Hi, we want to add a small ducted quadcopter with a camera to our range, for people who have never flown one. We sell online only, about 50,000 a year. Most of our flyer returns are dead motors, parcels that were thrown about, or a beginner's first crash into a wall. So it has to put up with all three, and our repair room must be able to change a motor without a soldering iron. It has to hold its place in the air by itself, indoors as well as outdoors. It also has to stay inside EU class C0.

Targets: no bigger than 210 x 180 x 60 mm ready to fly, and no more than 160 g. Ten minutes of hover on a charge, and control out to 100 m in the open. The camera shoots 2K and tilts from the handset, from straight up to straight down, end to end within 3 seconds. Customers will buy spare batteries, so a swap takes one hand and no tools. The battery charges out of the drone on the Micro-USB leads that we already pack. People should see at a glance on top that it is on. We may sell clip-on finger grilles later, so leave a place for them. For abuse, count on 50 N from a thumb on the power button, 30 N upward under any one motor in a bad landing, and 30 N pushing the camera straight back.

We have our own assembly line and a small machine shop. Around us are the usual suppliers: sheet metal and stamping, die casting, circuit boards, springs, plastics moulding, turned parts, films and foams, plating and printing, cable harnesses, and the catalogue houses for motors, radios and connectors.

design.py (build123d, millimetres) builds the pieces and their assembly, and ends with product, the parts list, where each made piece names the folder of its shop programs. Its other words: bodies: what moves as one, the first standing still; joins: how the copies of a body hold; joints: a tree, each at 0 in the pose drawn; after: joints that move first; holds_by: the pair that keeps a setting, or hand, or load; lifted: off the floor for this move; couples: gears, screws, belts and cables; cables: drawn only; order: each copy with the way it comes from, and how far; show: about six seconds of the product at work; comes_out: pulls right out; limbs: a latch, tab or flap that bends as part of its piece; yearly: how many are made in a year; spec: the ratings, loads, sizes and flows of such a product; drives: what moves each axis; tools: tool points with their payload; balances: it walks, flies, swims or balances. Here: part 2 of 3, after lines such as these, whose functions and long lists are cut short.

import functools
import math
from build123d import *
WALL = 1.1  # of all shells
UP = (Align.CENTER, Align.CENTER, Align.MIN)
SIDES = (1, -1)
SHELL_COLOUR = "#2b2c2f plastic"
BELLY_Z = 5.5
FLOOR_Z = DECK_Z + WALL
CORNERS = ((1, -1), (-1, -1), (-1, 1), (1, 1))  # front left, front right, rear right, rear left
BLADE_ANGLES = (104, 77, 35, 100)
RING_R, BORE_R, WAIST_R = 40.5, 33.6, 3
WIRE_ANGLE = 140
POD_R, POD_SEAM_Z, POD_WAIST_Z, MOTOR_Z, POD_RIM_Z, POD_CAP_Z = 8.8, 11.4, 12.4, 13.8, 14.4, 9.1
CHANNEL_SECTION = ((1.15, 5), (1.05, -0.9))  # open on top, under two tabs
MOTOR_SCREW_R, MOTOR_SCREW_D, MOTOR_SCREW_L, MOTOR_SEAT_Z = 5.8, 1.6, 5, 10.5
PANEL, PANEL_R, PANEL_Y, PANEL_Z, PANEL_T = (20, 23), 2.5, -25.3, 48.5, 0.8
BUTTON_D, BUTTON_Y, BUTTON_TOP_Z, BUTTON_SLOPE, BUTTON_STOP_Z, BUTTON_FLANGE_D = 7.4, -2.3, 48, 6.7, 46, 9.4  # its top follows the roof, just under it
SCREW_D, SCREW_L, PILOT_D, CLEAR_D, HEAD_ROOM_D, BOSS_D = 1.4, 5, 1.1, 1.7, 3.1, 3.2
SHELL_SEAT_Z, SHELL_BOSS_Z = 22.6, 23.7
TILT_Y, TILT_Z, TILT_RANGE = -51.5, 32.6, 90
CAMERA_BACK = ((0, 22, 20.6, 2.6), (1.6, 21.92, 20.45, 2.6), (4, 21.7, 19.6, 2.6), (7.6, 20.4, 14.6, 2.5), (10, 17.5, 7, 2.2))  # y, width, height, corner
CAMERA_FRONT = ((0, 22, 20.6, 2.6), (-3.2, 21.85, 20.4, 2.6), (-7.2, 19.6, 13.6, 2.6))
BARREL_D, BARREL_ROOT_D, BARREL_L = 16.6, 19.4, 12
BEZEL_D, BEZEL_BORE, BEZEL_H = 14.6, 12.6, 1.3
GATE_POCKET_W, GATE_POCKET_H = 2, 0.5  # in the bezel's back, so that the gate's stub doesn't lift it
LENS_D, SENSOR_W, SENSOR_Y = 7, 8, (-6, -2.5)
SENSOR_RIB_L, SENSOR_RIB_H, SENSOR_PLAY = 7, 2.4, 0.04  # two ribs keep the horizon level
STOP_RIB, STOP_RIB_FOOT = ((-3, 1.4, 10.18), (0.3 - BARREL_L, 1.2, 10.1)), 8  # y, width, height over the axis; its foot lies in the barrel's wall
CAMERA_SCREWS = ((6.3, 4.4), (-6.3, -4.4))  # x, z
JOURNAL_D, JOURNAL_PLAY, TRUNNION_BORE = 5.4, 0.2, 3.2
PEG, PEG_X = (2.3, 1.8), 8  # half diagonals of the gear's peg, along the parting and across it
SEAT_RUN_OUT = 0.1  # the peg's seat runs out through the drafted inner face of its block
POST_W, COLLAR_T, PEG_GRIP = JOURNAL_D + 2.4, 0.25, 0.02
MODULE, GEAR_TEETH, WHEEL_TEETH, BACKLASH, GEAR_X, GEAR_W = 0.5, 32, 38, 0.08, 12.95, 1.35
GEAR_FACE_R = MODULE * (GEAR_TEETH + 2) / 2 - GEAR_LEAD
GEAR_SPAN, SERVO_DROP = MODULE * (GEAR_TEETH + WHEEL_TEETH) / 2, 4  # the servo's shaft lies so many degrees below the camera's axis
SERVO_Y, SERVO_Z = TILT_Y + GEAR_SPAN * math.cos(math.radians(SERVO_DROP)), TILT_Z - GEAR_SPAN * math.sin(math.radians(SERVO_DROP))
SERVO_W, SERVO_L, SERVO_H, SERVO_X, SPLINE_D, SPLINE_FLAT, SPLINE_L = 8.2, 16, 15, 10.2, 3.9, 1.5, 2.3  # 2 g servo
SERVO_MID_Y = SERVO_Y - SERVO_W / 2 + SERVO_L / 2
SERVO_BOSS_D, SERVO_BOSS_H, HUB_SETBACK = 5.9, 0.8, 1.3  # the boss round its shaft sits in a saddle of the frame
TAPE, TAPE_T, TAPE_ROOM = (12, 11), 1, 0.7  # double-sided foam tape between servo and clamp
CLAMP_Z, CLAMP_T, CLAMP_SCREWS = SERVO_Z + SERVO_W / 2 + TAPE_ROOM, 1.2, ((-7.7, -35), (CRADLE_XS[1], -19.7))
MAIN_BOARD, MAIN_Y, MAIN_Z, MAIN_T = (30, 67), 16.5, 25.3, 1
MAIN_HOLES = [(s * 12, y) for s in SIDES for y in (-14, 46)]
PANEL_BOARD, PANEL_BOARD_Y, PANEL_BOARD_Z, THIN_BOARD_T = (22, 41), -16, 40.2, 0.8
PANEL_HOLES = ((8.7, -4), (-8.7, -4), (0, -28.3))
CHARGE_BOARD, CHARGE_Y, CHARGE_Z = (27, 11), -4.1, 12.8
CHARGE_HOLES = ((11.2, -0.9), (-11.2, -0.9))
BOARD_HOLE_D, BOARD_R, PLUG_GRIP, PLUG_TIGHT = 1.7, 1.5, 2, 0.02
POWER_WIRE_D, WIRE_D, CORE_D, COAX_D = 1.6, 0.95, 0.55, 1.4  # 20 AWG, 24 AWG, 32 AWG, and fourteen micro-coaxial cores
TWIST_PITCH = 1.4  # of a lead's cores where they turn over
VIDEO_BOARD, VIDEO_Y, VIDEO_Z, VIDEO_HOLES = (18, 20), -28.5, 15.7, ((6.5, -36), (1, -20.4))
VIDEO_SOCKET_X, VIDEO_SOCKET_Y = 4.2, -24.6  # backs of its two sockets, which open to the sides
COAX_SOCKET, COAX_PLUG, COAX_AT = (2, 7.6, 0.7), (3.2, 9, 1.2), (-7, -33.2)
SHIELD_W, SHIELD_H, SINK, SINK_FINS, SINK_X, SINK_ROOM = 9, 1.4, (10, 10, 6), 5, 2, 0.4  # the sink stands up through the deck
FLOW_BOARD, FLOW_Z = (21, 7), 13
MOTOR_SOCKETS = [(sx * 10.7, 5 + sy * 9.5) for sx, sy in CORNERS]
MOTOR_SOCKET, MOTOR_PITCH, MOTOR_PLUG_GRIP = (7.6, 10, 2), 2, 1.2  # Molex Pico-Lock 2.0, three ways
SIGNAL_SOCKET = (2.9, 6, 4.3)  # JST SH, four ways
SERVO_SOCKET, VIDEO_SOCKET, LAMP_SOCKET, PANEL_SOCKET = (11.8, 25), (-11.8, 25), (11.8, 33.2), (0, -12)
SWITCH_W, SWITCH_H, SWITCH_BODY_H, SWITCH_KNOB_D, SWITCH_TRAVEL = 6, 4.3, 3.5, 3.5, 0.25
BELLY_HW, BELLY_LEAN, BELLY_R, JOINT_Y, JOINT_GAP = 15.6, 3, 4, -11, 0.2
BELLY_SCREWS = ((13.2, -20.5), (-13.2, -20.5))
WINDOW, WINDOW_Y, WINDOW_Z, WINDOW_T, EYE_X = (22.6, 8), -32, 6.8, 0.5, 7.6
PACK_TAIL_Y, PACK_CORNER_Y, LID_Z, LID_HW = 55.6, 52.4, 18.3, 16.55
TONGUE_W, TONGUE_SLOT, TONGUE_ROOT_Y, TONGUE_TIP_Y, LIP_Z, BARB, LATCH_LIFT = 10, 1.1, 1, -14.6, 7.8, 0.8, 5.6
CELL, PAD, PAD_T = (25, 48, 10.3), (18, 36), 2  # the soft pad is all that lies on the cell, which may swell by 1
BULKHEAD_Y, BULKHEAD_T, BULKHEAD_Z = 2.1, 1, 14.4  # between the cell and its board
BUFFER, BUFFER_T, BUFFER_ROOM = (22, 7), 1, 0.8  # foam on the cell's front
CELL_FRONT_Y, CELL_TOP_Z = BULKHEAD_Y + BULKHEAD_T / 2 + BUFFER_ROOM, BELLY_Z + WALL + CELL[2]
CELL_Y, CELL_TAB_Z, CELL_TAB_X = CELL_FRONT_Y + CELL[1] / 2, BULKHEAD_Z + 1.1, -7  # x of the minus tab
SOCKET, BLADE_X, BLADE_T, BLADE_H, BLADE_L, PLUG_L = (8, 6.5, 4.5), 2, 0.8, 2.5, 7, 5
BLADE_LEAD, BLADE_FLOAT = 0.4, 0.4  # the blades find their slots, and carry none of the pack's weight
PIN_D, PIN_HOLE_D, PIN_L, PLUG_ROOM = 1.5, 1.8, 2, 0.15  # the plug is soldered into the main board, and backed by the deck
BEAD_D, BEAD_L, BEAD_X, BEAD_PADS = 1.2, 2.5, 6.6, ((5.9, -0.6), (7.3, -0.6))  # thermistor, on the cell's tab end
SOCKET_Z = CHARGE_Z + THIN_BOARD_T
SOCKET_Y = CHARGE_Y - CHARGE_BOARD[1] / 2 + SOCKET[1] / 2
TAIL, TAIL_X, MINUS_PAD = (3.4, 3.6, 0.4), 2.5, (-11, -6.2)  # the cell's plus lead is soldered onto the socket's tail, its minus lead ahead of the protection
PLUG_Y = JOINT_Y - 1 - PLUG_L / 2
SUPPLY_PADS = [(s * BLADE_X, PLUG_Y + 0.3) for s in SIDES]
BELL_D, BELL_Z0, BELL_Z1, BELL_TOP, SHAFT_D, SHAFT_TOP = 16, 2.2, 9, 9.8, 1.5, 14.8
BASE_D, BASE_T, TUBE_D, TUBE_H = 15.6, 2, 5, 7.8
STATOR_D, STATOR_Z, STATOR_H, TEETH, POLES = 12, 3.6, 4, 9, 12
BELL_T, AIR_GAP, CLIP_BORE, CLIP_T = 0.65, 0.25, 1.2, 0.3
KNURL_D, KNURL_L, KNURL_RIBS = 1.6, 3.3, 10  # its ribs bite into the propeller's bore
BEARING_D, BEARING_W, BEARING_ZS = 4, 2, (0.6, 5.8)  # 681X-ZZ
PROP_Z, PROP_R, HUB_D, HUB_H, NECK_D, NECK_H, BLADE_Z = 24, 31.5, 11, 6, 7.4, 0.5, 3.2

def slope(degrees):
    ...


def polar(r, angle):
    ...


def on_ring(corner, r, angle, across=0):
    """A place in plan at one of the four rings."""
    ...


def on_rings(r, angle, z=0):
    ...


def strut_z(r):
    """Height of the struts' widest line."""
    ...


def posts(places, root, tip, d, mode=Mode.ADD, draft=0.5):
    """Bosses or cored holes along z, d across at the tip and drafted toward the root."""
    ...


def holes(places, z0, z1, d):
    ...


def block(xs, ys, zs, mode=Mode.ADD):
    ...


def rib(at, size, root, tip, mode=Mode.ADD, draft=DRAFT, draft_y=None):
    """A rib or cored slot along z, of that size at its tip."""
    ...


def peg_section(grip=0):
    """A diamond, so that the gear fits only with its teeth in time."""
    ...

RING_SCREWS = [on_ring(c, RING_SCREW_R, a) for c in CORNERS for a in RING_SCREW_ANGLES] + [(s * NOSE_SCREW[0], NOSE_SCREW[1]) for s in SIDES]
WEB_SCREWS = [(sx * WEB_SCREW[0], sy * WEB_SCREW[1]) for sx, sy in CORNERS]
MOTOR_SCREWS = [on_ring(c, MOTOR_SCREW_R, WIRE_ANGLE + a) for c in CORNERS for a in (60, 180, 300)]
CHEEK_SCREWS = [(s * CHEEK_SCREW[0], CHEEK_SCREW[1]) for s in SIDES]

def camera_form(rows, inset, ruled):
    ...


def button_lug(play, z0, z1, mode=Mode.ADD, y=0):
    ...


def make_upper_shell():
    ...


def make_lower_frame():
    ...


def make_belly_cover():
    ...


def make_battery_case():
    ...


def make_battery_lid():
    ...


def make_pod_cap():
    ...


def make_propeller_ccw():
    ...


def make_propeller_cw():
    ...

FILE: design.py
def along_y(places, root, tip, d, mode=Mode.ADD, draft=0.5):
    """Bosses or holes of the camera halves, at places (x, z)."""
    way, length = math.copysign(1, tip - root), abs(tip - root)
    for x, z in places:
        plane = Plane((x, root, z), x_dir=(0, 0, 1), z_dir=(0, way, 0))
        add(Solid.make_cone(d / 2 + length * slope(draft), d / 2, length, plane) if draft else Solid.make_cylinder(d / 2, length, plane), mode=mode)


def gear_block(way):
    """Carries the seat of the gear, down to the wall."""
    sections = [Wire.make_rect(6 + g, JOURNAL_D + g, Plane((PEG_X + 3, y, 0), x_dir=(1, 0, 0), z_dir=(0, 1, 0))) for y, g in ((0, 0), (way * BARREL_L, 0.4))]
    return Solid.make_loft(sections, ruled=True)


def camera_hubs(way):
    """Half of the hollow trunnion on the right, and of the seat of the gear on the left."""
    side = CAMERA_FRONT[0][1] / 2
    with BuildPart() as hubs:
        for x0, x1, d in ((side - 0.8, side + COLLAR_T, JOURNAL_D + 2), (-side - COLLAR_T, -side + 0.8, JOURNAL_D + 2), (-GEAR_X, -side, JOURNAL_D)):
            with Locations(((x0 + x1) / 2, 0, 0)):
                Cylinder(d / 2, x1 - x0, rotation=(0, 90, 0))
        block((-15, 15), (0, -way * 9), (-9, 9), Mode.SUBTRACT)
    add(hubs.part)
    with Locations((-side, 0, 0)):
        Cylinder(TRUNNION_BORE / 2, 5, rotation=(0, 90, 0), mode=Mode.SUBTRACT)
    with BuildSketch(Plane((PEG_X - SEAT_RUN_OUT, 0, 0), x_dir=(0, 0, 1), z_dir=(1, 0, 0))) as seat:
        Polygon(*peg_section(), align=None)
    extrude(seat.sketch, 4, mode=Mode.SUBTRACT)


def barrel(inset):
    start = CAMERA_FRONT[1][0] / 2
    along_y([(0, 0)], start, -BARREL_L + inset + BEZEL_H * bool(inset), BARREL_D - 2 * inset, draft=math.degrees(math.atan((BARREL_ROOT_D - BARREL_D) / 2 / (BARREL_L + start))))


def sensor_ribs():
    """Above and below the sensor's square body, with a lead-in."""
    seat, tip, face = SENSOR_Y[0], SENSOR_Y[0] + SENSOR_RIB_H, (SENSOR_W + SENSOR_PLAY) / 2
    with BuildPart() as upper:
        for levels in (((-BARREL_L, LENS_D / 2 - 0.9), (seat, LENS_D / 2 - 0.8)), ((seat, face), (tip - 0.5, face), (tip, face + 0.35))):
            sections = []
            for y, low in levels:
                x, high = (size + (tip - y) * slope(0.6) for size in (SENSOR_RIB_L / 2, face + 0.95))
                sections.append(Wire.make_polygon([(-x, y, low), (x, y, low), (x, y, high), (-x, y, high)]))
            add(Solid.make_loft(sections, ruled=True))
    return [upper.part, upper.part.mirror(Plane.XY)]


def stop_ribs():
    """Above and below the barrel; just past each end of the travel one meets the wall behind the camera."""
    return [Solid.make_loft([Wire.make_rect(w, high - STOP_RIB_FOOT, Plane((0, y, s * (high + STOP_RIB_FOOT) / 2), x_dir=(1, 0, 0), z_dir=(0, 1, 0))) for y, w, high in STOP_RIB], ruled=True) for s in SIDES]


@functools.cache
def make_camera_front():
    face = -BARREL_L + BEZEL_H
    with BuildPart() as room:
        add(camera_form(CAMERA_FRONT, WALL, True))
        barrel(WALL)
        add(gear_block(-1), mode=Mode.SUBTRACT)
        along_y(CAMERA_SCREWS, -BARREL_L, 0, BOSS_D - 0.3, Mode.SUBTRACT)
        along_y([(0, 0)], -BARREL_L, SENSOR_Y[0], LENS_D + 2.2, Mode.SUBTRACT)
        add(sensor_ribs(), mode=Mode.SUBTRACT)
    with BuildPart() as front:
        add(camera_form(CAMERA_FRONT, 0, True))
        barrel(0)
        chamfer(front.edges().group_by(Axis.Y)[0], 0.2)
        add(stop_ribs())
        add(room.part, mode=Mode.SUBTRACT)
        camera_hubs(-1)
        along_y([(0, 0)], -BARREL_L - 1, face, BEZEL_D + 0.25, Mode.SUBTRACT)
        along_y([(0, 0)], face, -BARREL_L + 0.6, BEZEL_BORE - 0.5, draft=10)
        along_y([(0, 0)], SENSOR_Y[0], -BARREL_L, LENS_D + 0.15, Mode.SUBTRACT)
        along_y(CAMERA_SCREWS, 0, WALL - SCREW_L - 0.6, PILOT_D, Mode.SUBTRACT, 0)
    return front.part


@functools.cache
def make_camera_back():
    depth = CAMERA_BACK[-1][0]
    with BuildPart() as room:
        add(camera_form(CAMERA_BACK, WALL, False))
        add(gear_block(1), mode=Mode.SUBTRACT)
        along_y(CAMERA_SCREWS, depth, 0, HEAD_ROOM_D + 2, Mode.SUBTRACT)
    with BuildPart() as back:
        add(camera_form(CAMERA_BACK, 0, False))
        add(room.part, mode=Mode.SUBTRACT)
        camera_hubs(1)
        along_y(CAMERA_SCREWS, depth + 1, WALL, HEAD_ROOM_D, Mode.SUBTRACT)
        along_y(CAMERA_SCREWS, WALL, 0, CLEAR_D, Mode.SUBTRACT, 0)
        along_y([(2, -2), (-0.6, 2.6)], depth - 0.6, SENSOR_Y[1] + 0.3, 1.6)  # stops behind the glued sensor
    return back.part


@functools.cache
def make_lens_bezel():
    with BuildPart() as bezel:
        Cylinder(BEZEL_D / 2, BEZEL_H, align=UP)
        Cylinder(BEZEL_BORE / 2, BEZEL_H, align=UP, mode=Mode.SUBTRACT)
        chamfer(bezel.edges().group_by(Axis.Z)[-1], 0.15)
        rib((BEZEL_BORE / 2, 0), (BEZEL_D - BEZEL_BORE + 1, GATE_POCKET_W), 0, GATE_POCKET_H, Mode.SUBTRACT, 10)
    return bezel.part


def involute(teeth, first):
    """Outline of a spur gear, 20 degrees, with a tooth at that angle."""
    pitch = MODULE * teeth / 2
    base, root, tip = pitch * math.cos(math.radians(20)), pitch - 1.25 * MODULE, pitch + MODULE
    unwound = lambda r: math.tan(a := math.acos(min(base / r, 1))) - a
    half = lambda r: math.degrees((math.pi * MODULE / 2 - BACKLASH) / (2 * pitch) + unwound(pitch) - unwound(r))
    with BuildSketch() as outline:
        with BuildLine():
            for k in range(teeth):
                at = first + 360 * k / teeth
                for s in SIDES:
                    ThreePointArc(*[polar(r, at + s * half(r)) for r in (root, pitch, tip)])
                Line(polar(tip, at - half(tip)), polar(tip, at + half(tip)))
                Line(polar(root, at + half(root)), polar(root, at + 360 / teeth - half(root)))
        make_face()
    return outline.sketch


def timing_marks(teeth, angle):
    """Two dots on a gear's face; one meets the other gear's when the camera is level and the servo centred."""
    holes([polar(s * (MODULE * teeth / 2 - 1.8), angle) for s in SIDES], GEAR_W - 0.25, GEAR_W, 1)


@functools.cache
def make_tilt_gear():
    journal = GEAR_X - CAMERA_FRONT[0][1] / 2 - COLLAR_T
    with BuildPart() as gear:
        extrude(involute(GEAR_TEETH, 90 - SERVO_DROP), GEAR_W, dir=(0, 0, 1))
        Cone(GEAR_FACE_R + GEAR_W, GEAR_FACE_R, GEAR_W, align=UP, mode=Mode.INTERSECT)
        with Locations((0, 0, -journal)):
            Cylinder(JOURNAL_D / 2, journal, align=UP)
        with BuildSketch(Plane.XY.offset(-journal)):
            Polygon(*peg_section(PEG_GRIP), align=None)
        extrude(amount=-(GEAR_X - PEG_X - journal - 0.3))
        chamfer(gear.edges().group_by(Axis.Z)[0], 0.3)
        posts([(0, 0)], GEAR_W + 1, -0.6, JOURNAL_D - 2.6, Mode.SUBTRACT, 2)
        timing_marks(GEAR_TEETH, 90 - SERVO_DROP)
    return gear.part


def spline_section(z, less=0):
    with BuildSketch(Plane.XY.offset(z)) as section:
        Circle(SPLINE_D / 2 - less)
        Rectangle(SPLINE_D, 2 * (SPLINE_FLAT - less), mode=Mode.INTERSECT)
    return section.sketch


@functools.cache
def make_servo_wheel():
    hub, end = SERVO_X + HUB_SETBACK - GEAR_X, SERVO_X + SERVO_BOSS_H + SPLINE_L - GEAR_X
    with BuildPart() as wheel:
        extrude(involute(WHEEL_TEETH, -90 - SERVO_DROP + 180 / WHEEL_TEETH), GEAR_W, dir=(0, 0, 1))
        posts([(0, 0)], 0, hub, SPLINE_D + 2.2)
        extrude(spline_section(hub, -0.03), end - hub, dir=(0, 0, 1), mode=Mode.SUBTRACT)
        with Locations((0, 0, hub)):
            Cone(SPLINE_D / 2 + 0.35, SPLINE_FLAT, 0.7, align=UP, mode=Mode.SUBTRACT)
        holes([(0, 0)], end, GEAR_W, CLEAR_D)
        timing_marks(WHEEL_TEETH, 90 - SERVO_DROP)
    return wheel.part


@functools.cache
def make_servo_clamp():
    left, right, back = SERVO_X + 0.35, SERVO_X - SERVO_H - 0.35, SERVO_MID_Y + SERVO_L / 2
    (x0, y0), (x1, y1) = CLAMP_SCREWS
    with BuildPart() as clamp:
        with BuildSketch() as plan:
            Polygon((x0 - 2.4, y0 - 2.4), (left + 1, y0 - 2.4), (left + 1, back - 2), (x1 + 2.2, y1 + 2.4), (x1 - 2.4, y1 + 2.4), (right - 1, back - 1), (right - 1, y0 + 5), (x0 - 2.4, y0 + 2.4), align=None)
            fillet(plan.vertices(), 1)
        extrude(amount=CLAMP_T)
        block((left, left + 1), (SERVO_Y + 4.2, back - 3), (-1.6 - TAPE_ROOM, 0))  # lips guide it onto the servo
        block((right - 1, right), (y0 + 5.6, back - 2), (-1.6 - TAPE_ROOM, 0))
        holes(CLAMP_SCREWS, 0, CLAMP_T, CLEAR_D)
    return clamp.part


@functools.cache
def make_power_button():
    top, stem = BUTTON_TOP_Z - BUTTON_STOP_Z, PANEL_BOARD_Z + THIN_BOARD_T + SWITCH_H - BUTTON_STOP_Z
    with BuildPart() as button:
        with BuildSketch(Plane.XZ):
            Polygon((0, stem), (0.9, stem), (1, top - 1.4), (BUTTON_D / 2 - 1.1, top - 1.4), (BUTTON_D / 2 - 1, -1), (BUTTON_FLANGE_D / 2, -1), (BUTTON_FLANGE_D / 2, 0), (BUTTON_D / 2, 0),
                    (BUTTON_D / 2 - 0.05, top + 1), (0, top + 1), align=None)
        revolve(axis=Axis.Z)
        button_lug(0, -1, 0)
        with Locations(Location((0, 0, top), (-BUTTON_SLOPE, 0, 0))):
            Cylinder(BUTTON_D, 3, align=UP, mode=Mode.SUBTRACT)
            Cone(BUTTON_D / 2 - 1.3, BUTTON_D / 2 - 1, 0.25, align=(Align.CENTER, Align.CENTER, Align.MAX), mode=Mode.SUBTRACT)
    return button.part


# ---------------------------------------------------------------- die-cut pieces and bare boards

@functools.cache
def make_icon_panel():
    with BuildPart() as panel:
        with BuildSketch():
            RectangleRounded(*PANEL, PANEL_R)
        extrude(amount=PANEL_T)
    return panel.part


@functools.cache
def make_belly_window():
    with BuildPart() as window:
        with BuildSketch():
            SlotOverall(*WINDOW)
        extrude(amount=WINDOW_T)
    return window.part


@functools.cache
def make_cell_pad():
    with BuildPart() as pad:
        with BuildSketch():
            RectangleRounded(*PAD, 2)
        extrude(amount=PAD_T)
    return pad.part


@functools.cache
def make_cell_buffer():
    with BuildPart() as buffer:
        with BuildSketch():
            RectangleRounded(*BUFFER, 2)
        extrude(amount=BUFFER_T)
    return buffer.part


@functools.cache
def make_servo_tape():
    with BuildPart() as tape:
        with BuildSketch():
            RectangleRounded(*TAPE, 2)
        extrude(amount=TAPE_T)
    return tape.part


def bare_board(size, middle_y, thickness, places):
    with BuildPart() as board:
        with BuildSketch():
            RectangleRounded(*size, BOARD_R)
        extrude(amount=thickness)
        holes([(x, y - middle_y) for x, y in places], 0, thickness, BOARD_HOLE_D)
    return board.part


def make_main_board():
    with BuildPart() as board:
        add(bare_board(MAIN_BOARD, MAIN_Y, MAIN_T, MAIN_HOLES))
        holes([(x, y - MAIN_Y) for x, y in SUPPLY_PADS], 0, MAIN_T, PIN_HOLE_D)
    return board.part


def make_panel_board():
    return bare_board(PANEL_BOARD, PANEL_BOARD_Y, THIN_BOARD_T, PANEL_HOLES)


def make_charge_board():
    return bare_board(CHARGE_BOARD, CHARGE_Y, THIN_BOARD_T, CHARGE_HOLES)


# ---------------------------------------------------------------- bought parts

def pan_screw(d, length, head_d, head_h, point):
    with BuildPart() as screw:
        with BuildSketch(Plane.XZ):
            Polygon((0, -length), (point[0] / 2, -length), (d / 2, point[1] - length), (d / 2, 0), (head_d / 2, 0), (head_d / 2, 0.5 * head_h), (0.34 * head_d, head_h), (0, head_h), align=None)
        revolve(axis=Axis.Z)
        with Locations((0, 0, head_h)):
            for angle in (0, 90):
                Box(0.55 * head_d, 0.13 * head_d, head_h, rotation=(0, 0, angle), mode=Mode.SUBTRACT)
    return screw.part


def make_screw():
    return pan_screw(SCREW_D, SCREW_L, 2.7, 1.16, (0.3, 1.1))


def make_motor_screw():
    return pan_screw(MOTOR_SCREW_D, MOTOR_SCREW_L, 3.2, 1.3, (1.2, 0.2))


def make_motor_base():
    with BuildPart() as base:
        Cylinder(BASE_D / 2, BASE_T, align=UP)
        with BuildSketch():
            with PolarLocations(MOTOR_SCREW_R - 0.6, 3):
                SlotOverall(4.6, 2.6, rotation=90)
            with Locations((BASE_D / 2, 0)):
                Rectangle(4, 2.2)  # way out for the leads
        extrude(amount=BASE_T, mode=Mode.SUBTRACT)
        Cylinder(TUBE_D / 2, TUBE_H, align=UP)
        Cylinder(TUBE_D / 2 + 0.4, STATOR_Z, align=UP)
        holes([(0, 0)], 0, TUBE_H, BEARING_D - 0.8)
        holes([(0, 0)], 0, BEARING_ZS[0] + BEARING_W, BEARING_D)
        holes([(0, 0)], BEARING_ZS[1], TUBE_H, BEARING_D)
        holes([polar(MOTOR_SCREW_R, a) for a in (60, 180, 300)], 0, BASE_T, MOTOR_SCREW_D)
    return base.part


def make_motor_stator():
    with BuildPart() as stator:
        with BuildSketch(Plane.XY.offset(STATOR_Z)):
            Circle(STATOR_D / 2)
            Circle(STATOR_D / 2 - 0.6, mode=Mode.SUBTRACT)
            with PolarLocations(STATOR_D / 2, TEETH, 180 / TEETH):
                Rectangle(2, 0.9, mode=Mode.SUBTRACT)
            with PolarLocations(STATOR_D / 2 - 1.7, TEETH):
                Rectangle(2.8, 1.1)
            Circle(TUBE_D / 2 + 0.7)
            Circle(TUBE_D / 2, mode=Mode.SUBTRACT)
        extrude(amount=STATOR_H)
    return stator.part


def make_motor_winding():
    inner = TUBE_D / 2 + 0.85
    with BuildPart() as coil:
        for x, w in ((inner, 2.2), (inner + 1.85, 2.7)):
            with BuildSketch(Plane.YZ.offset(x)):
                with Locations((0, STATOR_Z + STATOR_H / 2)):
                    RectangleRounded(w, STATOR_H + w - 0.9, w / 2 - 0.2)
        loft(ruled=True)
        block((0, STATOR_D), (-0.55, 0.55), (STATOR_Z, STATOR_Z + STATOR_H), Mode.SUBTRACT)
    with BuildPart() as winding:
        add([coil.part.rotate(Axis.Z, 360 * k / TEETH) for k in range(TEETH)])
        with BuildSketch(Plane.XY.offset(BASE_T + 0.2)):  # the runs from coil to coil
            Circle(inner + 1.4)
            Circle(inner + 0.7, mode=Mode.SUBTRACT)
        extrude(amount=0.9)
    return winding.part


def make_motor_bearing():
    with BuildPart() as bearing:
        Cylinder(BEARING_D / 2, BEARING_W, align=UP)
        holes([(0, 0)], 0, BEARING_W, SHAFT_D)
        with BuildSketch(Plane.XY, Plane.XY.offset(BEARING_W)):  # shields
            Circle(BEARING_D / 2 - 0.35)
            Circle(SHAFT_D / 2 + 0.3, mode=Mode.SUBTRACT)
        extrude(amount=0.15, both=True, mode=Mode.SUBTRACT)
    return bearing.part


def make_motor_ring():
    with BuildPart() as ring:
        with BuildSketch(Plane.XY.offset(BELL_Z0)):
            Circle(BELL_D / 2)
            Circle(BELL_D / 2 - BELL_T, mode=Mode.SUBTRACT)
        extrude(amount=BELL_Z1 - BELL_Z0)
        chamfer(ring.edges().filter_by(GeomType.CIRCLE).group_by(SortBy.RADIUS)[-1], 0.25)
        with Locations((0, 0, BELL_Z1 - 1.4)):  # a fine groove round the bright band
            Torus(BELL_D / 2, 0.15, mode=Mode.SUBTRACT)
    return ring.part


def make_motor_magnets():
    with BuildPart() as magnets:
        with BuildSketch(Plane.XY.offset(STATOR_Z - 0.4)):
            Circle(BELL_D / 2 - BELL_T)
            Circle(STATOR_D / 2 + AIR_GAP, mode=Mode.SUBTRACT)
        extrude(amount=STATOR_H + 0.8)
        with Locations((0, 0, STATOR_Z + STATOR_H / 2)):
            with PolarLocations(STATOR_D / 2, POLES):
                Box(2.2, 0.6, STATOR_H + 2, mode=Mode.SUBTRACT)
    return magnets.part


def make_motor_bell():
    with BuildPart() as bell:
        with BuildSketch(Plane.XZ):
            rim, seat = BELL_D / 2 - BELL_T, PROP_Z - MOTOR_Z
            Polygon((SHAFT_D / 2, TUBE_H), (SHAFT_D / 2 + 0.3, TUBE_H), (2.2, BELL_Z1 - 0.1), (rim - 0.7, BELL_Z1 - 0.1), (rim - 0.7, BELL_Z1 - 0.8), (rim, BELL_Z1 - 0.8), (rim, BELL_Z1 + 0.2),
                    (rim - 0.8, BELL_TOP), (2.4, BELL_TOP), (2, seat), (SHAFT_D / 2, seat), align=None)
        revolve(axis=Axis.Z)
        with BuildSketch(Plane.XY.offset(TUBE_H)):
            with PolarLocations(4.8, 6):
                SlotOverall(3.2, 2.6, rotation=90)
        extrude(amount=3, mode=Mode.SUBTRACT)
    return bell.part


def make_motor_shaft():
    with BuildPart() as shaft:
        with Locations((0, 0, -0.3)):
            Cylinder(SHAFT_D / 2, SHAFT_TOP + 0.3, align=UP)
        chamfer(shaft.edges().filter_by(GeomType.CIRCLE), 0.15)
        with BuildSketch(Plane.XY.offset(BEARING_ZS[0])):
            Circle(SHAFT_D)
            Circle(CLIP_BORE / 2, mode=Mode.SUBTRACT)
        extrude(amount=-CLIP_T, mode=Mode.SUBTRACT)
        with BuildSketch(Plane.XY.offset(SHAFT_TOP - 0.4)):
            Polygon(*[polar((SHAFT_D - 0.1 if k % 2 else KNURL_D) / 2, 180 * k / KNURL_RIBS) for k in range(2 * KNURL_RIBS)], align=None)
        extrude(amount=-KNURL_L)
    return shaft.part


def make_motor_circlip():
    with BuildPart() as clip:
        with BuildSketch(Plane.XY.offset(BEARING_ZS[0])):
            Circle(1.4)
            Circle(CLIP_BORE / 2, mode=Mode.SUBTRACT)
            Rectangle(2, CLIP_BORE - 0.2, align=(Align.MIN, Align.CENTER), mode=Mode.SUBTRACT)
        extrude(amount=-CLIP_T)
    return clip.part


def make_servo_case():
    with BuildPart() as case:
        with BuildSketch():
            with Locations((0, SERVO_MID_Y - SERVO_Y)):
                RectangleRounded(SERVO_W, SERVO_L, 0.8)
        extrude(amount=-SERVO_H)
        Cylinder(SERVO_BOSS_D / 2, SERVO_BOSS_H, align=UP)
        holes([(0, 0)], -3, SERVO_BOSS_H, SPLINE_D + 0.05)
    return case.part


def make_servo_output():
    with BuildPart() as output:
        with Locations((0, 0, -3)):
            Cylinder(SPLINE_D / 2, 3.9, align=UP)
        extrude(spline_section(0.9), SPLINE_L - 0.1, dir=(0, 0, 1))
        holes([(0, 0)], -1.8, SERVO_BOSS_H + SPLINE_L, PILOT_D)
    return output.part


def make_camera_module():
    with BuildPart() as module:
        block((-SENSOR_W / 2, SENSOR_W / 2), SENSOR_Y, (-SENSOR_W / 2, SENSOR_W / 2))
        along_y([(0, 0)], SENSOR_Y[0], -BARREL_L + 0.6, LENS_D, draft=0)
        along_y([(0, 0)], -BARREL_L, -BARREL_L + 1.4, LENS_D - 1, Mode.SUBTRACT, 0)
    return module.part


def make_camera_lens():
    with BuildPart() as lens:
        with BuildSketch():
            with BuildLine():
                r, back = LENS_D / 2 - 0.5, -BARREL_L + 1.4
                Polyline((0, back - 1.3), (0, back), (r, back), (r, back - 0.6))
                RadiusArc((r, back - 0.6), (0, back - 1.3), 7.2)
            make_face()
        revolve(axis=Axis.Y)
    return lens.part


def make_video_board():
    with BuildPart() as board:
        add(bare_board(VIDEO_BOARD, VIDEO_Y, THIN_BOARD_T, VIDEO_HOLES))
        with Locations((SINK_X, 0, THIN_BOARD_T)):
            Box(SHIELD_W, SHIELD_W, SHIELD_H, align=UP)  # radio under its shield
        block((-3, 3), (-0.5, 5), (-1, 0))  # video processor
        with Locations((COAX_AT[0], COAX_AT[1] - VIDEO_Y, -COAX_SOCKET[2])):
            Box(*COAX_SOCKET, align=UP)
        add([Pos(0, -VIDEO_Y, -VIDEO_Z) * place * socket(SIGNAL_SOCKET) for place in VIDEO_SOCKETS])
    return board.part


def make_camera_plug():
    with BuildPart() as cap:
        Box(*COAX_PLUG, align=UP)
        with Locations((0, 0, COAX_PLUG[2] - COAX_SOCKET[2])):
            Box(COAX_SOCKET[0] - PLUG_TIGHT, COAX_SOCKET[1] - PLUG_TIGHT, COAX_SOCKET[2], align=UP, mode=Mode.SUBTRACT)
    return cap.part


def make_heat_sink():
    with BuildPart() as sink:
        Box(SINK[0], SINK[1], 1.2, align=UP)
        with GridLocations((SINK[0] - 0.8) / (SINK_FINS - 1), 0, SINK_FINS, 1):
            Box(0.8, *SINK[1:], align=UP)
    return sink.part


def make_flow_module():
    with BuildPart() as module:
        add(bare_board(FLOW_BOARD, 0, THIN_BOARD_T, [(0, 0)]))
        block((EYE_X - 2.7, EYE_X + 2.7), (-2.7, 2.7), (-2.2, 0))
        posts([(EYE_X, 0)], -2.2, WINDOW_Z + WINDOW_T + 0.3 - FLOW_Z, 4.3)  # lens
        posts([(-EYE_X, 0)], 0, WINDOW_Z + WINDOW_T + 0.3 - FLOW_Z, 3)  # lamp
    return module.part


def make_switch_body():
    with BuildPart() as body:
        Box(SWITCH_W, SWITCH_W, SWITCH_BODY_H, align=UP)
        with GridLocations(4.5, SWITCH_W + 1.2, 2, 2):
            Box(0.7, 1.8, 0.3, align=UP)
        holes([(0, 0)], SWITCH_BODY_H - 1.3, SWITCH_BODY_H, SWITCH_KNOB_D + 0.2)
    return body.part


def make_switch_knob():
    with BuildPart() as knob:
        with Locations((0, 0, SWITCH_BODY_H - 0.8)):
            Cylinder(SWITCH_KNOB_D / 2, SWITCH_H - SWITCH_BODY_H + 0.8, align=UP)
    return knob.part


def socket(size):
    """A board socket that opens upward, with a keyway in one wall."""
    with BuildPart() as shroud:
        Box(*size, align=UP)
        with Locations((0, 0, 1.2)):
            Box(size[0] - 1, size[1] - 1, size[2], align=UP, mode=Mode.SUBTRACT)
            Box(size[0], 1.4, size[2], align=(Align.MIN, Align.CENTER, Align.MIN), mode=Mode.SUBTRACT)
    return shroud.part


def plug(size):
    with BuildPart() as housing:
        with Locations((0, 0, 1.2)):
            Box(size[0] - 1 + PLUG_TIGHT, size[1] - 1 + PLUG_TIGHT, size[2] - 1.2, align=UP)
            Box(size[0] / 2, 1.2, size[2] - 1.2, align=(Align.MIN, Align.CENTER, Align.MIN))
        with Locations((0, 0, size[2])):
            Box(size[0], size[1], PLUG_GRIP, align=UP)
    return housing.part


def make_motor_socket():
    """A flat socket that opens toward +x, with a keyway in its roof."""
    with BuildPart() as shroud:
        Box(*MOTOR_SOCKET, align=UP)
        with Locations((1.6, 0, 0.3)):
            Box(MOTOR_SOCKET[0], MOTOR_SOCKET[1] - 2, MOTOR_SOCKET[2] - 0.6, align=UP, mode=Mode.SUBTRACT)
            Box(MOTOR_SOCKET[0], 1.4, MOTOR_SOCKET[2], align=UP, mode=Mode.SUBTRACT)
    return shroud.part


def make_motor_plug():
    back, mouth, hw = 1.6 - MOTOR_SOCKET[0] / 2, MOTOR_SOCKET[0] / 2, MOTOR_SOCKET[1] / 2
    with BuildPart() as housing:
        block((back, mouth), (1 - hw - PLUG_TIGHT / 2, hw - 1 + PLUG_TIGHT / 2), (0.3 - PLUG_TIGHT / 2, MOTOR_SOCKET[2] - 0.3 + PLUG_TIGHT / 2))
        block((back, mouth), (-0.6, 0.6), (0.3, MOTOR_SOCKET[2]))
        block((mouth, mouth + MOTOR_PLUG_GRIP), (-hw, hw), (0.3, MOTOR_SOCKET[2]))
    return housing.part


def make_signal_socket():
    return socket(SIGNAL_SOCKET)


def make_signal_plug():
    return plug(SIGNAL_SOCKET)


def blades(levels, mode):
    """Both blades or their slots, through sections (y, thickness, height)."""
    for s in SIDES:
        add(Solid.make_loft([Wire.make_rect(t, h, Plane((s * BLADE_X, y, SOCKET[2] / 2), x_dir=(1, 0, 0), z_dir=(0, 1, 0))) for y, t, h in levels], ruled=True), mode=mode)


def make_battery_socket():
    mouth, high = -SOCKET[1] / 2, BLADE_H + 2 * BLADE_FLOAT
    with BuildPart() as body:
        Box(*SOCKET, align=UP)
        blades(((mouth, BLADE_T + 2 * BLADE_LEAD, high + 2 * BLADE_LEAD), (mouth + 1, BLADE_T, high), (-mouth - 1, BLADE_T, high)), Mode.SUBTRACT)
        with Locations(*[(s * TAIL_X, (SOCKET[1] + TAIL[1]) / 2) for s in SIDES]):
            Box(*TAIL, align=UP)
    return body.part


def make_battery_plug():
    tip, top = PLUG_L / 2 + BLADE_L, MAIN_Z - SOCKET_Z
    with BuildPart() as body:
        Box(SOCKET[0], PLUG_L, top, align=UP)
        chamfer(body.edges().group_by(Axis.Z)[0], 0.5)
        blades(((0, BLADE_T, BLADE_H), (tip - 1, BLADE_T, BLADE_H), (tip, BLADE_T - BLADE_LEAD, BLADE_H - 2 * BLADE_LEAD)), Mode.ADD)
        with Locations(*[(x, y - PLUG_Y, top) for x, y in SUPPLY_PADS]):
            Cylinder(PIN_D / 2, PIN_L, align=UP)
    return body.part


def make_cell():
    with BuildPart() as cell:
        Box(*CELL, align=UP)
        fillet(cell.edges().filter_by(Axis.Y), 3)
        fillet(cell.edges().group_by(Axis.Y)[-1], 2)
    return cell.part


def make_cell_thermistor():
    with BuildPart() as bead:
        Box(BEAD_L, BEAD_D, BEAD_D)
        fillet(bead.edges(), 0.3)
    return bead.part


# ---------------------------------------------------------------- wiring

def lead(d, colour, points, first, last, bodies=None):
    """A cable through points, leaving along first and arriving along last."""
    spots = [Vector(p) for p in points]
    ways = [Vector(first), *((b - a) / (b - a).length ** 2 + (c - b) / (c - b).length ** 2 for a, b, c in zip(spots, spots[1:], spots[2:])), Vector(last)]
    return {"d": d, "finish": f"{colour} plastic", "through": [[body, [round(v, 2) for v in p], [round(v, 3) for v in w.normalized()]] for body, p, w in zip(bodies or ["frame"] * len(spots), spots, ways)]}


def ribbon(colours, points, first, last, pitches, twist=None):
    """Cores side by side; pitches: at the start, on the way and at the end. twist: the point at which they stand on edge, in a half turn."""
    spots, cores, across = [Vector(p) for p in points], [], []
    for a, b in zip(spots[:1] + spots, spots[1:] + spots[-1:]):
        way = Vector(b.Y - a.Y, a.X - b.X).normalized()
        across.append(-way if across and way.dot(across[-1]) < 0 else way)
    steps = [pitches[0], *[pitches[1]] * (len(spots) - 2), pitches[2]]
    if twist:
        across[twist:], steps[twist] = [Vector(0, 0, 1), *(-way for way in across[twist + 1:])], TWIST_PITCH
    for k, colour in enumerate(colours):
        if colour:
            cores.append(lead(CORE_D, colour, [p + a * step * (k - (len(colours) - 1) / 2) for p, a, step in zip(spots, across, steps)], first, last))
    return cores


def phase_wire(corner, socket_at, colour, across, lift, pin):
    """From the winding along the strut, and through the web into its plug; pin counts toward the tail."""
    sx, sy = corner
    in_strut = lambda r: (*on_ring(corner, r, WIRE_ANGLE, across), strut_z(r) + CHANNEL_SECTION[1][1] + lift)
    x, y, z = abs(socket_at[0]) + MOTOR_SOCKET[0] / 2 + MOTOR_PLUG_GRIP, socket_at[1] + pin * MOTOR_PITCH, MAIN_TOP + MOTOR_SOCKET[2] / 2
    start = [(*on_ring(corner, r, WIRE_ANGLE, across), MOTOR_Z + lift + 0.05) for r in (MOTOR_SCREW_R - 1.8, POD_R + 1.5)]
    if sy < 0:
        web = [(sx * (20.4 + pin), -10.6 - 0.3 * pin, 25.6 + 0.4 * lift), (sx * (18.6 + 0.6 * pin), y - 1.1 - 0.2 * pin, z)]
    else:
        web = [(sx * 20.4, 13.7 + 1.1 * pin, 25.2 + 0.5 * lift)]
    points = [*start, in_strut(15), in_strut(20), in_strut(26), in_strut(BORE_R + 1.4), *web, (sx * x, y, z)]
    return lead(WIRE_D, colour, points, Vector(start[1]) - Vector(start[0]), (-sx, 0, 0))


MAIN_TOP = MAIN_Z + MAIN_T
TAIL_ROOT_Y, TAIL_TOP_Z = SOCKET_Y + SOCKET[1] / 2, SOCKET_Z + TAIL[2]
SIGNAL_TOP = MAIN_TOP + SIGNAL_SOCKET[2] + PLUG_GRIP
VIDEO_PLUG_X, VIDEO_PLUG_Z = VIDEO_SOCKET_X + SIGNAL_SOCKET[2] + PLUG_GRIP, VIDEO_Z - SIGNAL_SOCKET[0] / 2

VIDEO_SOCKETS = [Plane((s * VIDEO_SOCKET_X, VIDEO_SOCKET_Y, VIDEO_PLUG_Z), x_dir=(0, 0, -1), z_dir=(s, 0, 0)).location for s in SIDES]  # flow module, main board
ACROSS = (0, 90, 0)
DOWN = (180, 0, 0)

if __name__ == "__main__":
    screw, motor_screw, pods = make_screw(), make_motor_screw(), on_rings(0, WIRE_ANGLE, MOTOR_Z)
    props = [Location((*on_ring(c, 0, 0), PROP_Z), (0, 0, a)) for c, a in zip(CORNERS, BLADE_ANGLES)]
    base, stator, winding, bearing, ring, magnets, bell, shaft, circlip = (make_motor_base(), make_motor_stator(), make_motor_winding(), make_motor_bearing(), make_motor_ring(), make_motor_magnets(),
                                                                           make_motor_bell(), make_motor_shaft(), make_motor_circlip())
    motor_sockets = [Location((x, y, MAIN_TOP), (0, 0, 0 if x > 0 else 180)) for x, y in MOTOR_SOCKETS]
    signal_sockets = [*[Location((*p, MAIN_TOP), (0, 0, 0 if p[0] > 0 else 180)) for p in (SERVO_SOCKET, VIDEO_SOCKET, LAMP_SOCKET)], Location((*PANEL_SOCKET, PANEL_BOARD_Z), (180, 0, 90))]
    pivot, servo, switch = Location((0, TILT_Y, TILT_Z)), Location((SERVO_X, SERVO_Y, SERVO_Z), ACROSS), Location((0, BUTTON_Y, PANEL_BOARD_Z + THIN_BOARD_T))
    assembly = Compound(children=[
        make_lower_frame(),  # Lower frame-1
        make_upper_shell(),  # Upper shell-1
        make_belly_cover(),  # Belly cover-1
        Location((0, WINDOW_Y, WINDOW_Z)) * make_belly_window(),  # Belly window-1
        Location((0, PANEL_Y, PANEL_Z)) * make_icon_panel(),  # Icon panel-1
        Location((0, BUTTON_Y, BUTTON_STOP_Z)) * make_power_button(),  # Power button-1
        *[place * make_pod_cap() for place in on_rings(0, WIRE_ANGLE, POD_CAP_Z)],  # Pod cap
        *[place * base for place in pods],  # Motor base
        *[place * stator for place in pods],  # Motor stator
        *[place * winding for place in pods],  # Motor winding
        *[place * Location((0, 0, z)) * bearing for place in pods for z in BEARING_ZS],  # Motor bearing
        *[place * ring for place in pods],  # Motor rotor ring
        *[place * magnets for place in pods],  # Motor magnets
        *[place * bell for place in pods],  # Motor bell
        *[place * shaft for place in pods],  # Motor shaft
        *[place * circlip for place in pods],  # Motor circlip
        *[place * make_propeller_cw() for place in props[0::2]],  # Propeller CW
        *[place * make_propeller_ccw() for place in props[1::2]],  # Propeller CCW
        pivot * make_camera_front(),  # Camera front-1
        pivot * make_camera_back(),  # Camera back-1
        pivot * make_camera_module(),  # Camera module-1
        pivot * make_camera_lens(),  # Camera lens-1
        pivot * Location((0, BEZEL_H - BARREL_L, 0), (90, 0, 0)) * make_lens_bezel(),  # Lens bezel-1
        Location((GEAR_X, TILT_Y, TILT_Z), ACROSS) * make_tilt_gear(),  # Tilt gear-1
        Location((GEAR_X, SERVO_Y, SERVO_Z), ACROSS) * make_servo_wheel(),  # Servo wheel-1
        servo * make_servo_case(),  # Servo case-1
        servo * make_servo_output(),  # Servo output-1
        Location((SERVO_X - SERVO_H / 2, SERVO_MID_Y, SERVO_Z + SERVO_W / 2)) * make_servo_tape(),  # Servo tape-1
        Location((0, 0, CLAMP_Z)) * make_servo_clamp(),  # Servo clamp-1
        Location((0, MAIN_Y, MAIN_Z)) * make_main_board(),  # Main board-1
        Location((0, PANEL_BOARD_Y, PANEL_BOARD_Z)) * make_panel_board(),  # Panel board-1
        switch * make_switch_body(),  # Power switch-1
        switch * make_switch_knob(),  # Power switch knob-1
        Location((0, VIDEO_Y, VIDEO_Z)) * make_video_board(),  # Video board-1
        Location((SINK_X, VIDEO_Y, VIDEO_Z + THIN_BOARD_T + SHIELD_H)) * make_heat_sink(),  # Heat sink-1
        Location((*COAX_AT, VIDEO_Z - COAX_PLUG[2])) * make_camera_plug(),  # Camera plug-1
        Location((0, WINDOW_Y, FLOW_Z)) * make_flow_module(),  # Optical flow module-1
        *[place * make_motor_socket() for place in motor_sockets],  # Motor socket
        *[place * make_motor_plug() for place in motor_sockets],  # Motor plug
        *[place * make_signal_socket() for place in signal_sockets],  # Signal socket
        *[place * make_signal_plug() for place in signal_sockets + VIDEO_SOCKETS],  # Signal plug
        Location((0, PLUG_Y, SOCKET_Z)) * make_battery_plug(),  # Battery plug-1
        make_battery_case(),  # Battery case-1
        make_battery_lid(),  # Battery lid-1
        Location((0, CELL_Y, BELLY_Z + WALL)) * make_cell(),  # Battery cell-1
        Location((0, CELL_Y, CELL_TOP_Z)) * make_cell_pad(),  # Cell pad-1
        Location((0, CELL_FRONT_Y, BULKHEAD_Z - BUFFER[1] / 2), (90, 0, 0)) * make_cell_buffer(),  # Cell buffer-1
        Location((BEAD_X, CELL_FRONT_Y - BEAD_D / 2, CELL_TAB_Z)) * make_cell_thermistor(),  # Cell thermistor-1
        Location((0, CHARGE_Y, CHARGE_Z)) * make_charge_board(),  # Charge board-1
        Location((0, SOCKET_Y, SOCKET_Z)) * make_battery_socket(),  # Battery socket-1
        *[Location((*p, MOTOR_SEAT_Z), DOWN) * motor_screw for p in MOTOR_SCREWS],  # Motor screw, nylon patch
        *[Location((*p, SHELL_SEAT_Z), DOWN) * screw for p in RING_SCREWS],  # Ring screw
        *[Location((*p, SHELL_SEAT_Z), DOWN) * screw for p in WEB_SCREWS],  # Web screw
        *[Location((*p, SHELL_SEAT_Z), DOWN) * screw for p in CHEEK_SCREWS],  # Cheek screw
        *[Location((*p, FLOOR_Z)) * screw for p in BELLY_SCREWS],  # Belly screw
        *[Location((*p, MAIN_TOP)) * screw for p in MAIN_HOLES],  # Main board screw
        *[Location((*p, PANEL_BOARD_Z), DOWN) * screw for p in PANEL_HOLES],  # Panel board screw
        *[Location((*p, SOCKET_Z)) * screw for p in CHARGE_HOLES],  # Charge board screw
        *[Location((*p, VIDEO_Z), DOWN) * screw for p in VIDEO_HOLES],  # Video board screw
        *[Location((*p, CLAMP_Z + CLAMP_T)) * screw for p in CLAMP_SCREWS],  # Clamp screw
        *[pivot * Location((x, WALL, z), (-90, 0, 0)) * screw for x, z in CAMERA_SCREWS],  # Camera screw
        Location((0, WINDOW_Y, FLOW_Z + THIN_BOARD_T)) * screw,  # Flow module screw-1
        Location((GEAR_X + GEAR_W, SERVO_Y, SERVO_Z), ACROSS) * screw,  # Wheel screw-1
    ])


def copies(name, count):
    return [f"{name}-{k + 1}" for k in range(count)]


def fit(names, way, travel=25):
    return {"put": [names] if isinstance(names, str) else names, "from": way, "travel": travel}


def moulded(folder, material="ABS", finish=SHELL_COLOUR):
    return {"folder": folder, "material": material, "finish": finish}


def motor_part(material, finish, grams):
    return {"bought": "brushless outrunner motor 1204, 7500 KV, 0.1 ohm, 3.7 V, 5 A, 9 teeth 12 poles, sensorless, 24 AWG leads, knurled shaft 1.5", "material": material, "finish": finish, "grams": grams}


ABOVE, BELOW, BEHIND, AHEAD = [0, 0, 1], [0, 0, -1], [0, 1, 0], [0, -1, 0]
ROTORS = ("front left rotor", "front right rotor", "rear right rotor", "rear left rotor")
PROPELLERS = ("Propeller CW-1", "Propeller CCW-1", "Propeller CW-2", "Propeller CCW-2")
SPINS = (-1, 1, -1, 1)
SERVO = "micro servo 2 g, 3.7 V, 0.3 A, 0.03 N m, 180 deg, with potentiometer"
SWITCH = "tact switch PTS645, SMD, 3.1 N, 12 V 50 mA"
CAMERA = "camera module 2K, 120 deg lens, with micro-coaxial lead"
turning = lambda k: [f"Motor {part}-{k}" for part in ("rotor ring", "magnets", "bell", "shaft", "circlip")]
standing = lambda k: [f"Motor {part}-{k}" for part in ("base", "stator", "winding")] + [f"Motor bearing-{2 * k - 1}", f"Motor bearing-{2 * k}"]
tapping = lambda finish: {"bought": f"TAPPING {SCREW_D}x{SCREW_L}", "finish": finish}
spin = lambda turns: {name: 360 * turns * way for name, way in zip(ROTORS, SPINS)}

product = {
    "name": "Ducted quadcopter camera drone",
    "yearly": 50000,
    "pieces": {
        "Lower frame": moulded("lower_frame"),
        "Upper shell": moulded("upper_shell"),
        "Belly cover": moulded("belly_cover"),
        "Belly window": {"folder": "belly_window", "material": "PC", "finish": "clear"},
        "Icon panel": {"folder": "icon_panel", "material": "PC", "finish": "#08090b clear"},  # clear, and printed black on its back except at the icons
        "Power button": moulded("power_button", finish="#3c3d40 plastic"),
        "Pod cap": moulded("pod_cap"),
        "Propeller CW": moulded("propeller_cw", "PA6", "#46474a plastic"),
        "Propeller CCW": moulded("propeller_ccw", "PA6", "#46474a plastic"),
        "Camera front": moulded("camera_front"),
        "Camera back": moulded("camera_back"),
        "Lens bezel": moulded("lens_bezel", finish="chrome"),
        "Tilt gear": moulded("tilt_gear", "acetal (POM)", "white plastic"),
        "Servo wheel": moulded("servo_wheel", "PA6", "#d8d2bd plastic"),
        "Servo clamp": moulded("servo_clamp"),
        "Servo tape": {"folder": "servo_tape", "material": "foam", "finish": "dark grey foam"},
        "Battery case": moulded("battery_case", "PC-ABS V0"),
        "Battery lid": moulded("battery_lid", "PC-ABS V0"),
        "Cell pad": {"folder": "cell_pad", "material": "foam", "finish": "dark grey foam"},
        "Cell buffer": {"folder": "cell_buffer", "material": "foam", "finish": "dark grey foam"},
        "Main board": {"folder": "main_board", "material": "FR4", "finish": "green plastic"},
        "Panel board": {"folder": "panel_board", "material": "FR4", "finish": "white plastic"},
        "Charge board": {"folder": "charge_board", "material": "FR4", "finish": "green plastic"},
        "Motor base": {**motor_part("aluminium", "black anodised", 0.8),
                       "threads": [{"male": False, "d": MOTOR_SCREW_D, "pitch": 0.35, "from": [*polar(MOTOR_SCREW_R, a), 0], "to": [*polar(MOTOR_SCREW_R, a), BASE_T]} for a in (60, 180, 300)]},
        "Motor stator": motor_part("electrical steel", "#4f6b55 paint", 1.2),
        "Motor winding": motor_part("copper", "copper", 0.8),
        "Motor bearing": motor_part("bearing steel", "steel", 0.12),
        "Motor rotor ring": motor_part("steel", "chrome", 1.2),
        "Motor magnets": motor_part("NdFeB", "nickel", 1.3),
        "Motor bell": motor_part("aluminium", "black anodised", 0.35),
        "Motor shaft": motor_part("stainless steel", "steel", 0.2),
        "Motor circlip": motor_part("spring steel", "blackened steel", 0.01),
        "Servo case": {"bought": SERVO, "material": "PA6", "finish": "#23407a plastic", "grams": 2.1},
        "Servo output": {"bought": SERVO, "material": "acetal (POM)", "finish": "white plastic", "grams": 0.1},
        "Camera module": {"bought": CAMERA, "material": "PC", "finish": "black plastic", "grams": 1},
        "Camera lens": {"bought": CAMERA, "material": "glass", "finish": "#4a6a94 plastic", "grams": 0.1},
        "Video board": {"bought": "Wi-Fi video module 2.4 GHz, 3.7 V, 0.35 A, two camera inputs", "material": "FR4", "finish": "#1c4f8c plastic", "grams": 2},
        "Heat sink": {"bought": "heat sink 10 x 10 x 6, 30 K/W, with thermal adhesive foil", "material": "aluminium", "finish": "black anodised", "grams": 0.85},
        "Camera plug": {"bought": "micro-coaxial plug, 14 ways, 0.4 pitch, keyed", "material": "stainless steel and LCP", "finish": "steel", "grams": 0.05},
        "Optical flow module": {"bought": "optical flow camera module with lamp and serial lead, 3.3 V, 0.04 A", "material": "FR4", "finish": "#6d747e plastic", "grams": 0.7},
        "Power switch": {"bought": SWITCH, "material": "PA6", "finish": "black plastic", "grams": 0.25},
        "Power switch knob": {"bought": SWITCH, "material": "acetal (POM)", "finish": "grey plastic", "grams": 0.025},
        "Motor socket": {"bought": "Molex Pico-Lock 2.0 header 205338-0003, 3 ways, 6 A", "material": "PA6", "finish": "white plastic", "grams": 0.2},
        "Motor plug": {"bought": "Molex Pico-Lock 2.0 plug 205341-0203, keyed and latched, 6 A", "material": "PA6", "finish": "white plastic", "grams": 0.15},
        "Signal socket": {"bought": "JST SH header BM04B-SRSS, 4 ways, 1 A", "material": "PA6", "finish": "#e8e0c8 plastic", "grams": 0.1},
        "Signal plug": {"bought": "JST SH plug SHR-04V, keyed, 1 A", "material": "PA6", "finish": "white plastic", "grams": 0.05},
        "Battery plug": {"bought": "battery blade plug, 2 ways, 20 A, right-angled, for soldering", "material": "brass in PA6", "finish": "black plastic", "grams": 0.9},
        "Battery socket": {"bought": "battery blade socket, 2 ways, 20 A", "material": "phosphor bronze in PA6", "finish": "black plastic", "grams": 0.5},
        "Battery cell": {"bought": "lithium polymer pouch cell 102548, 3.7 V, 1.2 Ah, 20 C", "material": "foil pouch, lithium polymer", "finish": "silver foil", "grams": 25},
        "Cell thermistor": {"bought": "NTC thermistor 10k, bead with leads", "material": "epoxy", "finish": "black plastic", "grams": 0.02},
        "Motor screw, nylon patch": {"bought": f"ISO7045 M{MOTOR_SCREW_D}x{MOTOR_SCREW_L}", "finish": "blackened steel"},
        "Ring screw": tapping("nickel"),
        **{name: tapping("blackened steel") for name in ("Web screw", "Cheek screw", "Belly screw", "Main board screw", "Panel board screw", "Charge board screw", "Video board screw", "Clamp screw",
                                                         "Camera screw", "Flow module screw", "Wheel screw")},
    },
    "bodies": {
        "frame": ["Lower frame-1"],
        **{name: [*turning(k + 1), PROPELLERS[k]] for k, name in enumerate(ROTORS)},
        "camera": ["Camera front-1", "Camera back-1", "Camera module-1", "Camera lens-1", "Lens bezel-1", "Tilt gear-1", *copies("Camera screw", 2)],
        "servo shaft": ["Servo output-1", "Servo wheel-1", "Wheel screw-1"],
        "button": ["Power button-1", "Power switch knob-1"],
        "battery": ["Battery case-1", "Battery lid-1", "Battery cell-1", "Cell pad-1", "Cell buffer-1", "Cell thermistor-1", "Charge board-1", "Battery socket-1", *copies("Charge board screw", 2)],
    },
    "joins": [
        *[[name, f"Motor shaft-{k + 1}", "press"] for k, name in enumerate(PROPELLERS)],  # onto the knurl
        ["Belly window-1", "Belly cover-1", "glue"], ["Icon panel-1", "Upper shell-1", "glue"],
        ["Lens bezel-1", "Camera front-1", "glue"], ["Camera module-1", "Camera front-1", "glue"],
        ["Battery lid-1", "Battery case-1", "weld"],  # ultrasonic
        ["Cell pad-1", "Battery cell-1", "glue"], ["Cell buffer-1", "Battery cell-1", "glue"], ["Cell thermistor-1", "Battery cell-1", "glue"], ["Battery cell-1", "Battery case-1", "glue"],  # adhesive tape
        ["Servo tape-1", "Servo case-1", "glue"], ["Servo tape-1", "Servo clamp-1", "glue"],
        ["Heat sink-1", "Video board-1", "glue"],
        ["Battery socket-1", "Charge board-1", "solder"], ["Battery plug-1", "Main board-1", "solder"], ["Power switch-1", "Panel board-1", "solder"],
        *[[name, "Main board-1", "solder"] for name in copies("Motor socket", 4) + copies("Signal socket", 3)], ["Signal socket-4", "Panel board-1", "solder"],
        *[[f"{kind} plug-{k}", f"{kind} socket-{k}", "press"] for kind in ("Motor", "Signal") for k in (1, 2, 3, 4)],  # held by their contacts and a detent
        *[[name, "Video board-1", "press"] for name in ("Signal plug-5", "Signal plug-6", "Camera plug-1")],
    ],
    "joints": [
        *[{"name": name, "type": "hinge", "on": "frame", "moves": name, "at": [*on_ring(c, 0, 0), PROP_Z], "axis": [0, 0, 1]} for name, c in zip(ROTORS, CORNERS)],
        {"name": "camera tilt", "type": "hinge", "on": "frame", "moves": "camera", "at": [0, TILT_Y, TILT_Z], "axis": [1, 0, 0], "range": [-TILT_RANGE, TILT_RANGE]},
        {"name": "servo", "type": "hinge", "on": "frame", "moves": "servo shaft", "at": [SERVO_X, SERVO_Y, SERVO_Z], "axis": [1, 0, 0]},  # uses 152 of its 180 degrees, as the gears set
        {"name": "power", "type": "slide", "on": "frame", "moves": "button", "at": [0, BUTTON_Y, BUTTON_TOP_Z], "axis": [0, 0, -1], "range": [0, SWITCH_TRAVEL]},
        {"name": "battery", "type": "slide", "on": "frame", "moves": "battery", "at": [0, JOINT_Y, LID_Z], "axis": [0, 1, 0], "range": [0, 60], "comes_out": True, "lifted": True, "after": {"latch": LATCH_LIFT},
         "holds_by": ["Battery case-1", "Belly cover-1"]},
    ],
    "limbs": [{"name": "latch", "of": "Battery case-1", "box": [[-TONGUE_W / 2 - 0.3, TONGUE_TIP_Y - 1, BELLY_Z - 1], [TONGUE_W / 2 + 0.3, TONGUE_ROOT_Y, LIP_Z + 1.8]],
               "at": [0, TONGUE_ROOT_Y, BELLY_Z + WALL / 2], "axis": [-1, 0, 0], "range": [0, LATCH_LIFT]}],
    "couples": [{"follows": "servo", "drive": "camera tilt", "ratio": -GEAR_TEETH / WHEEL_TEETH, "between": ["Servo wheel-1", "Tilt gear-1"]}],
    "drives": [
        *[{"joint": name, "by": [f"Motor stator-{k + 1}", f"Motor magnets-{k + 1}"], "rated": 0.0032, "peak": 0.0055, "speed": 128000} for k, name in enumerate(ROTORS)],
        {"joint": "camera tilt", "by": ["Servo case-1", "Servo output-1"], "rated": 0.007, "peak": 0.02, "speed": 90},
    ],
    "tools": [{"on": "Camera lens-1", "at": [0, TILT_Y - BARREL_L + 0.2, TILT_Z], "payload_kg": 0}],
    "balances": True,  # it flies
    # Rails
    #   CELL  3.7 V from the cell, through the pack's protection switch (2.4 V, 65 A) and the blades; 7 A mean, 20 A peak; switched off, only the key's latch draws on it, 8 uA
    #   BAT   3.7 V, 20 A peak, from CELL through the main switch: speed controllers; the controller lands at 3.4 V
    #   SYS   3.7 V, 0.8 A, from BAT through a resettable fuse of 1.1 A: servo, video board, lamps
    #   3V3   3.3 V, 0.1 A, from CELL by a regulator that the latch enables: controller, inertial chip, barometer, radio
    #   VBUS  5 V, 0.7 A, from the pack's Micro-USB socket: step-down charger with a thermistor on the cell, and a switch against overcharge
    # Loads
    #   each rotor motor    its own speed controller and six switches on BAT, three 24 AWG wires, Pico-Lock plug; 2.4 A at 2.3 V in hover, 4.8 A peak (3.9 A rms a wire),
    #                       which lifts twice the drone's weight on a full cell and 1.6 times at landing; no brake, and the angle comes from the back EMF against a star point
    #   tilt servo          SYS and a pulse output, SH plug; its own potentiometer is the encoder
    #   video board         SYS and a serial line, SH plugs at both ends; the camera and the flow module plug into its underside
    #   panel board         SYS, lamp switch and key line, SH plugs at both ends; the six lamps signal together, by blinking
    #   stop                the power key opens the main switch through its own latch, whatever the controller does; the handset's stop command or a lost link ends the throttle pulses
    # SH leads, pin to pin, from pin 1 to pin 4
    #   tilt servo          red SYS, orange pulse, empty, brown ground
    #   video board         red SYS, yellow and green serial line, black ground; a half turn on the way
    #   panel board         red SYS, white lamp switch, blue key line, black ground; a half turn on the way
    #   flow module         red 3.3 V of the video board, orange and white serial line, black ground
    "cables": [
        *[phase_wire(c, at, colour, 0.5 * c[1] * pin, lift, pin) for c, at in zip(CORNERS, MOTOR_SOCKETS) for colour, lift, pin in (("red", 0.5, -1), ("black", 1.35, 0), ("dark grey", 0.5, 1))],
        lead(POWER_WIRE_D, "red", [(TAIL_X, CELL_FRONT_Y, CELL_TAB_Z), (TAIL_X, TAIL_ROOT_Y + 0.6, TAIL_TOP_Z + POWER_WIRE_D / 2)], AHEAD, AHEAD, ["battery"] * 2),
        lead(POWER_WIRE_D, "black", [(CELL_TAB_X, CELL_FRONT_Y, CELL_TAB_Z), (CELL_TAB_X - 0.8, -2, CELL_TAB_Z), (*MINUS_PAD, SOCKET_Z + POWER_WIRE_D / 2)], AHEAD, (-1, -1, -0.3), ["battery"] * 3),
        *[lead(0.3, "black", [(x, CELL_FRONT_Y - BEAD_D, CELL_TAB_Z), (x, y, SOCKET_Z)], AHEAD, BELOW, ["battery"] * 2) for x, y in BEAD_PADS],
        *ribbon(("red", "orange", None, "brown"), [(3, SERVO_MID_Y + SERVO_L / 2, SERVO_Z), (3.4, -17, SERVO_Z - 0.4), (6.4, -9, 30.4), (6.4, 10, 30.6), (4.6, 20, 33), (7.6, SERVO_SOCKET[1], 35.2), (*SERVO_SOCKET, SIGNAL_TOP)],
                BEHIND, BELOW, (0.6, 0.6, 1)),
        # to the video board, down through the port; its slack lets the plug be put in from below
        *ribbon(("black", "green", "yellow", "red"), [(*VIDEO_SOCKET, SIGNAL_TOP), (-8.6, VIDEO_SOCKET[1], 35.2), (-6, 19, 34), (-8, 4, 31), (-7.6, -12, 34), (-8.4, -21, 33), (-10.4, -25.4, 27.6), (-12.4, VIDEO_SOCKET_Y - 0.8, 21.4),
                                                     (-13, VIDEO_SOCKET_Y - 0.4, 16.6), (-VIDEO_PLUG_X, VIDEO_SOCKET_Y, VIDEO_PLUG_Z)], ABOVE, (1, 0, 0), (1, 0.6, 1), twist=3),
        # to the panel board, 130 long and folded, so that it is plugged with the upper shell held clear
        *ribbon(("red", "white", "blue", "black"), [(*PANEL_SOCKET, PANEL_BOARD_Z - SIGNAL_SOCKET[2] - PLUG_GRIP), (0, -8, 31), (-1.6, 10, 30.6), (-2.4, 35, 31), (0.6, 40.6, 32.4), (3.2, 35, 34.6), (0, 22, 38), (-1.4, 12, 39.4),
                                                   (2.6, 7.4, 39.4), (6.4, 12, 39.2), (5.6, 27, 38), (8.4, LAMP_SOCKET[1], 36), (*LAMP_SOCKET, SIGNAL_TOP)], BELOW, BELOW, (1, 0.6, 1), twist=2),
        # of the flow module, 45 long and folded into the belly, so that it is plugged with the cover held aside
        *ribbon(("black", "white", "orange", "red"), [(-2.4, WINDOW_Y + FLOW_BOARD[1] / 2, FLOW_Z + THIN_BOARD_T / 2), (-3.8, -25.4, 11.4), (-8, -21.6, 9.6), (-5, -17.4, 8.8), (-1.4, -21, 8.8), (1.6, -24, 9), (4.4, -20.4, 8.8), (7.6, -20.6, 9.4),
                                                     (10, -24.8, 10.2), (12.8, VIDEO_SOCKET_Y - 0.4, 12.2), (VIDEO_PLUG_X, VIDEO_SOCKET_Y, VIDEO_PLUG_Z)], BEHIND, (-1, 0, 0), (0.6, 0.6, 1)),
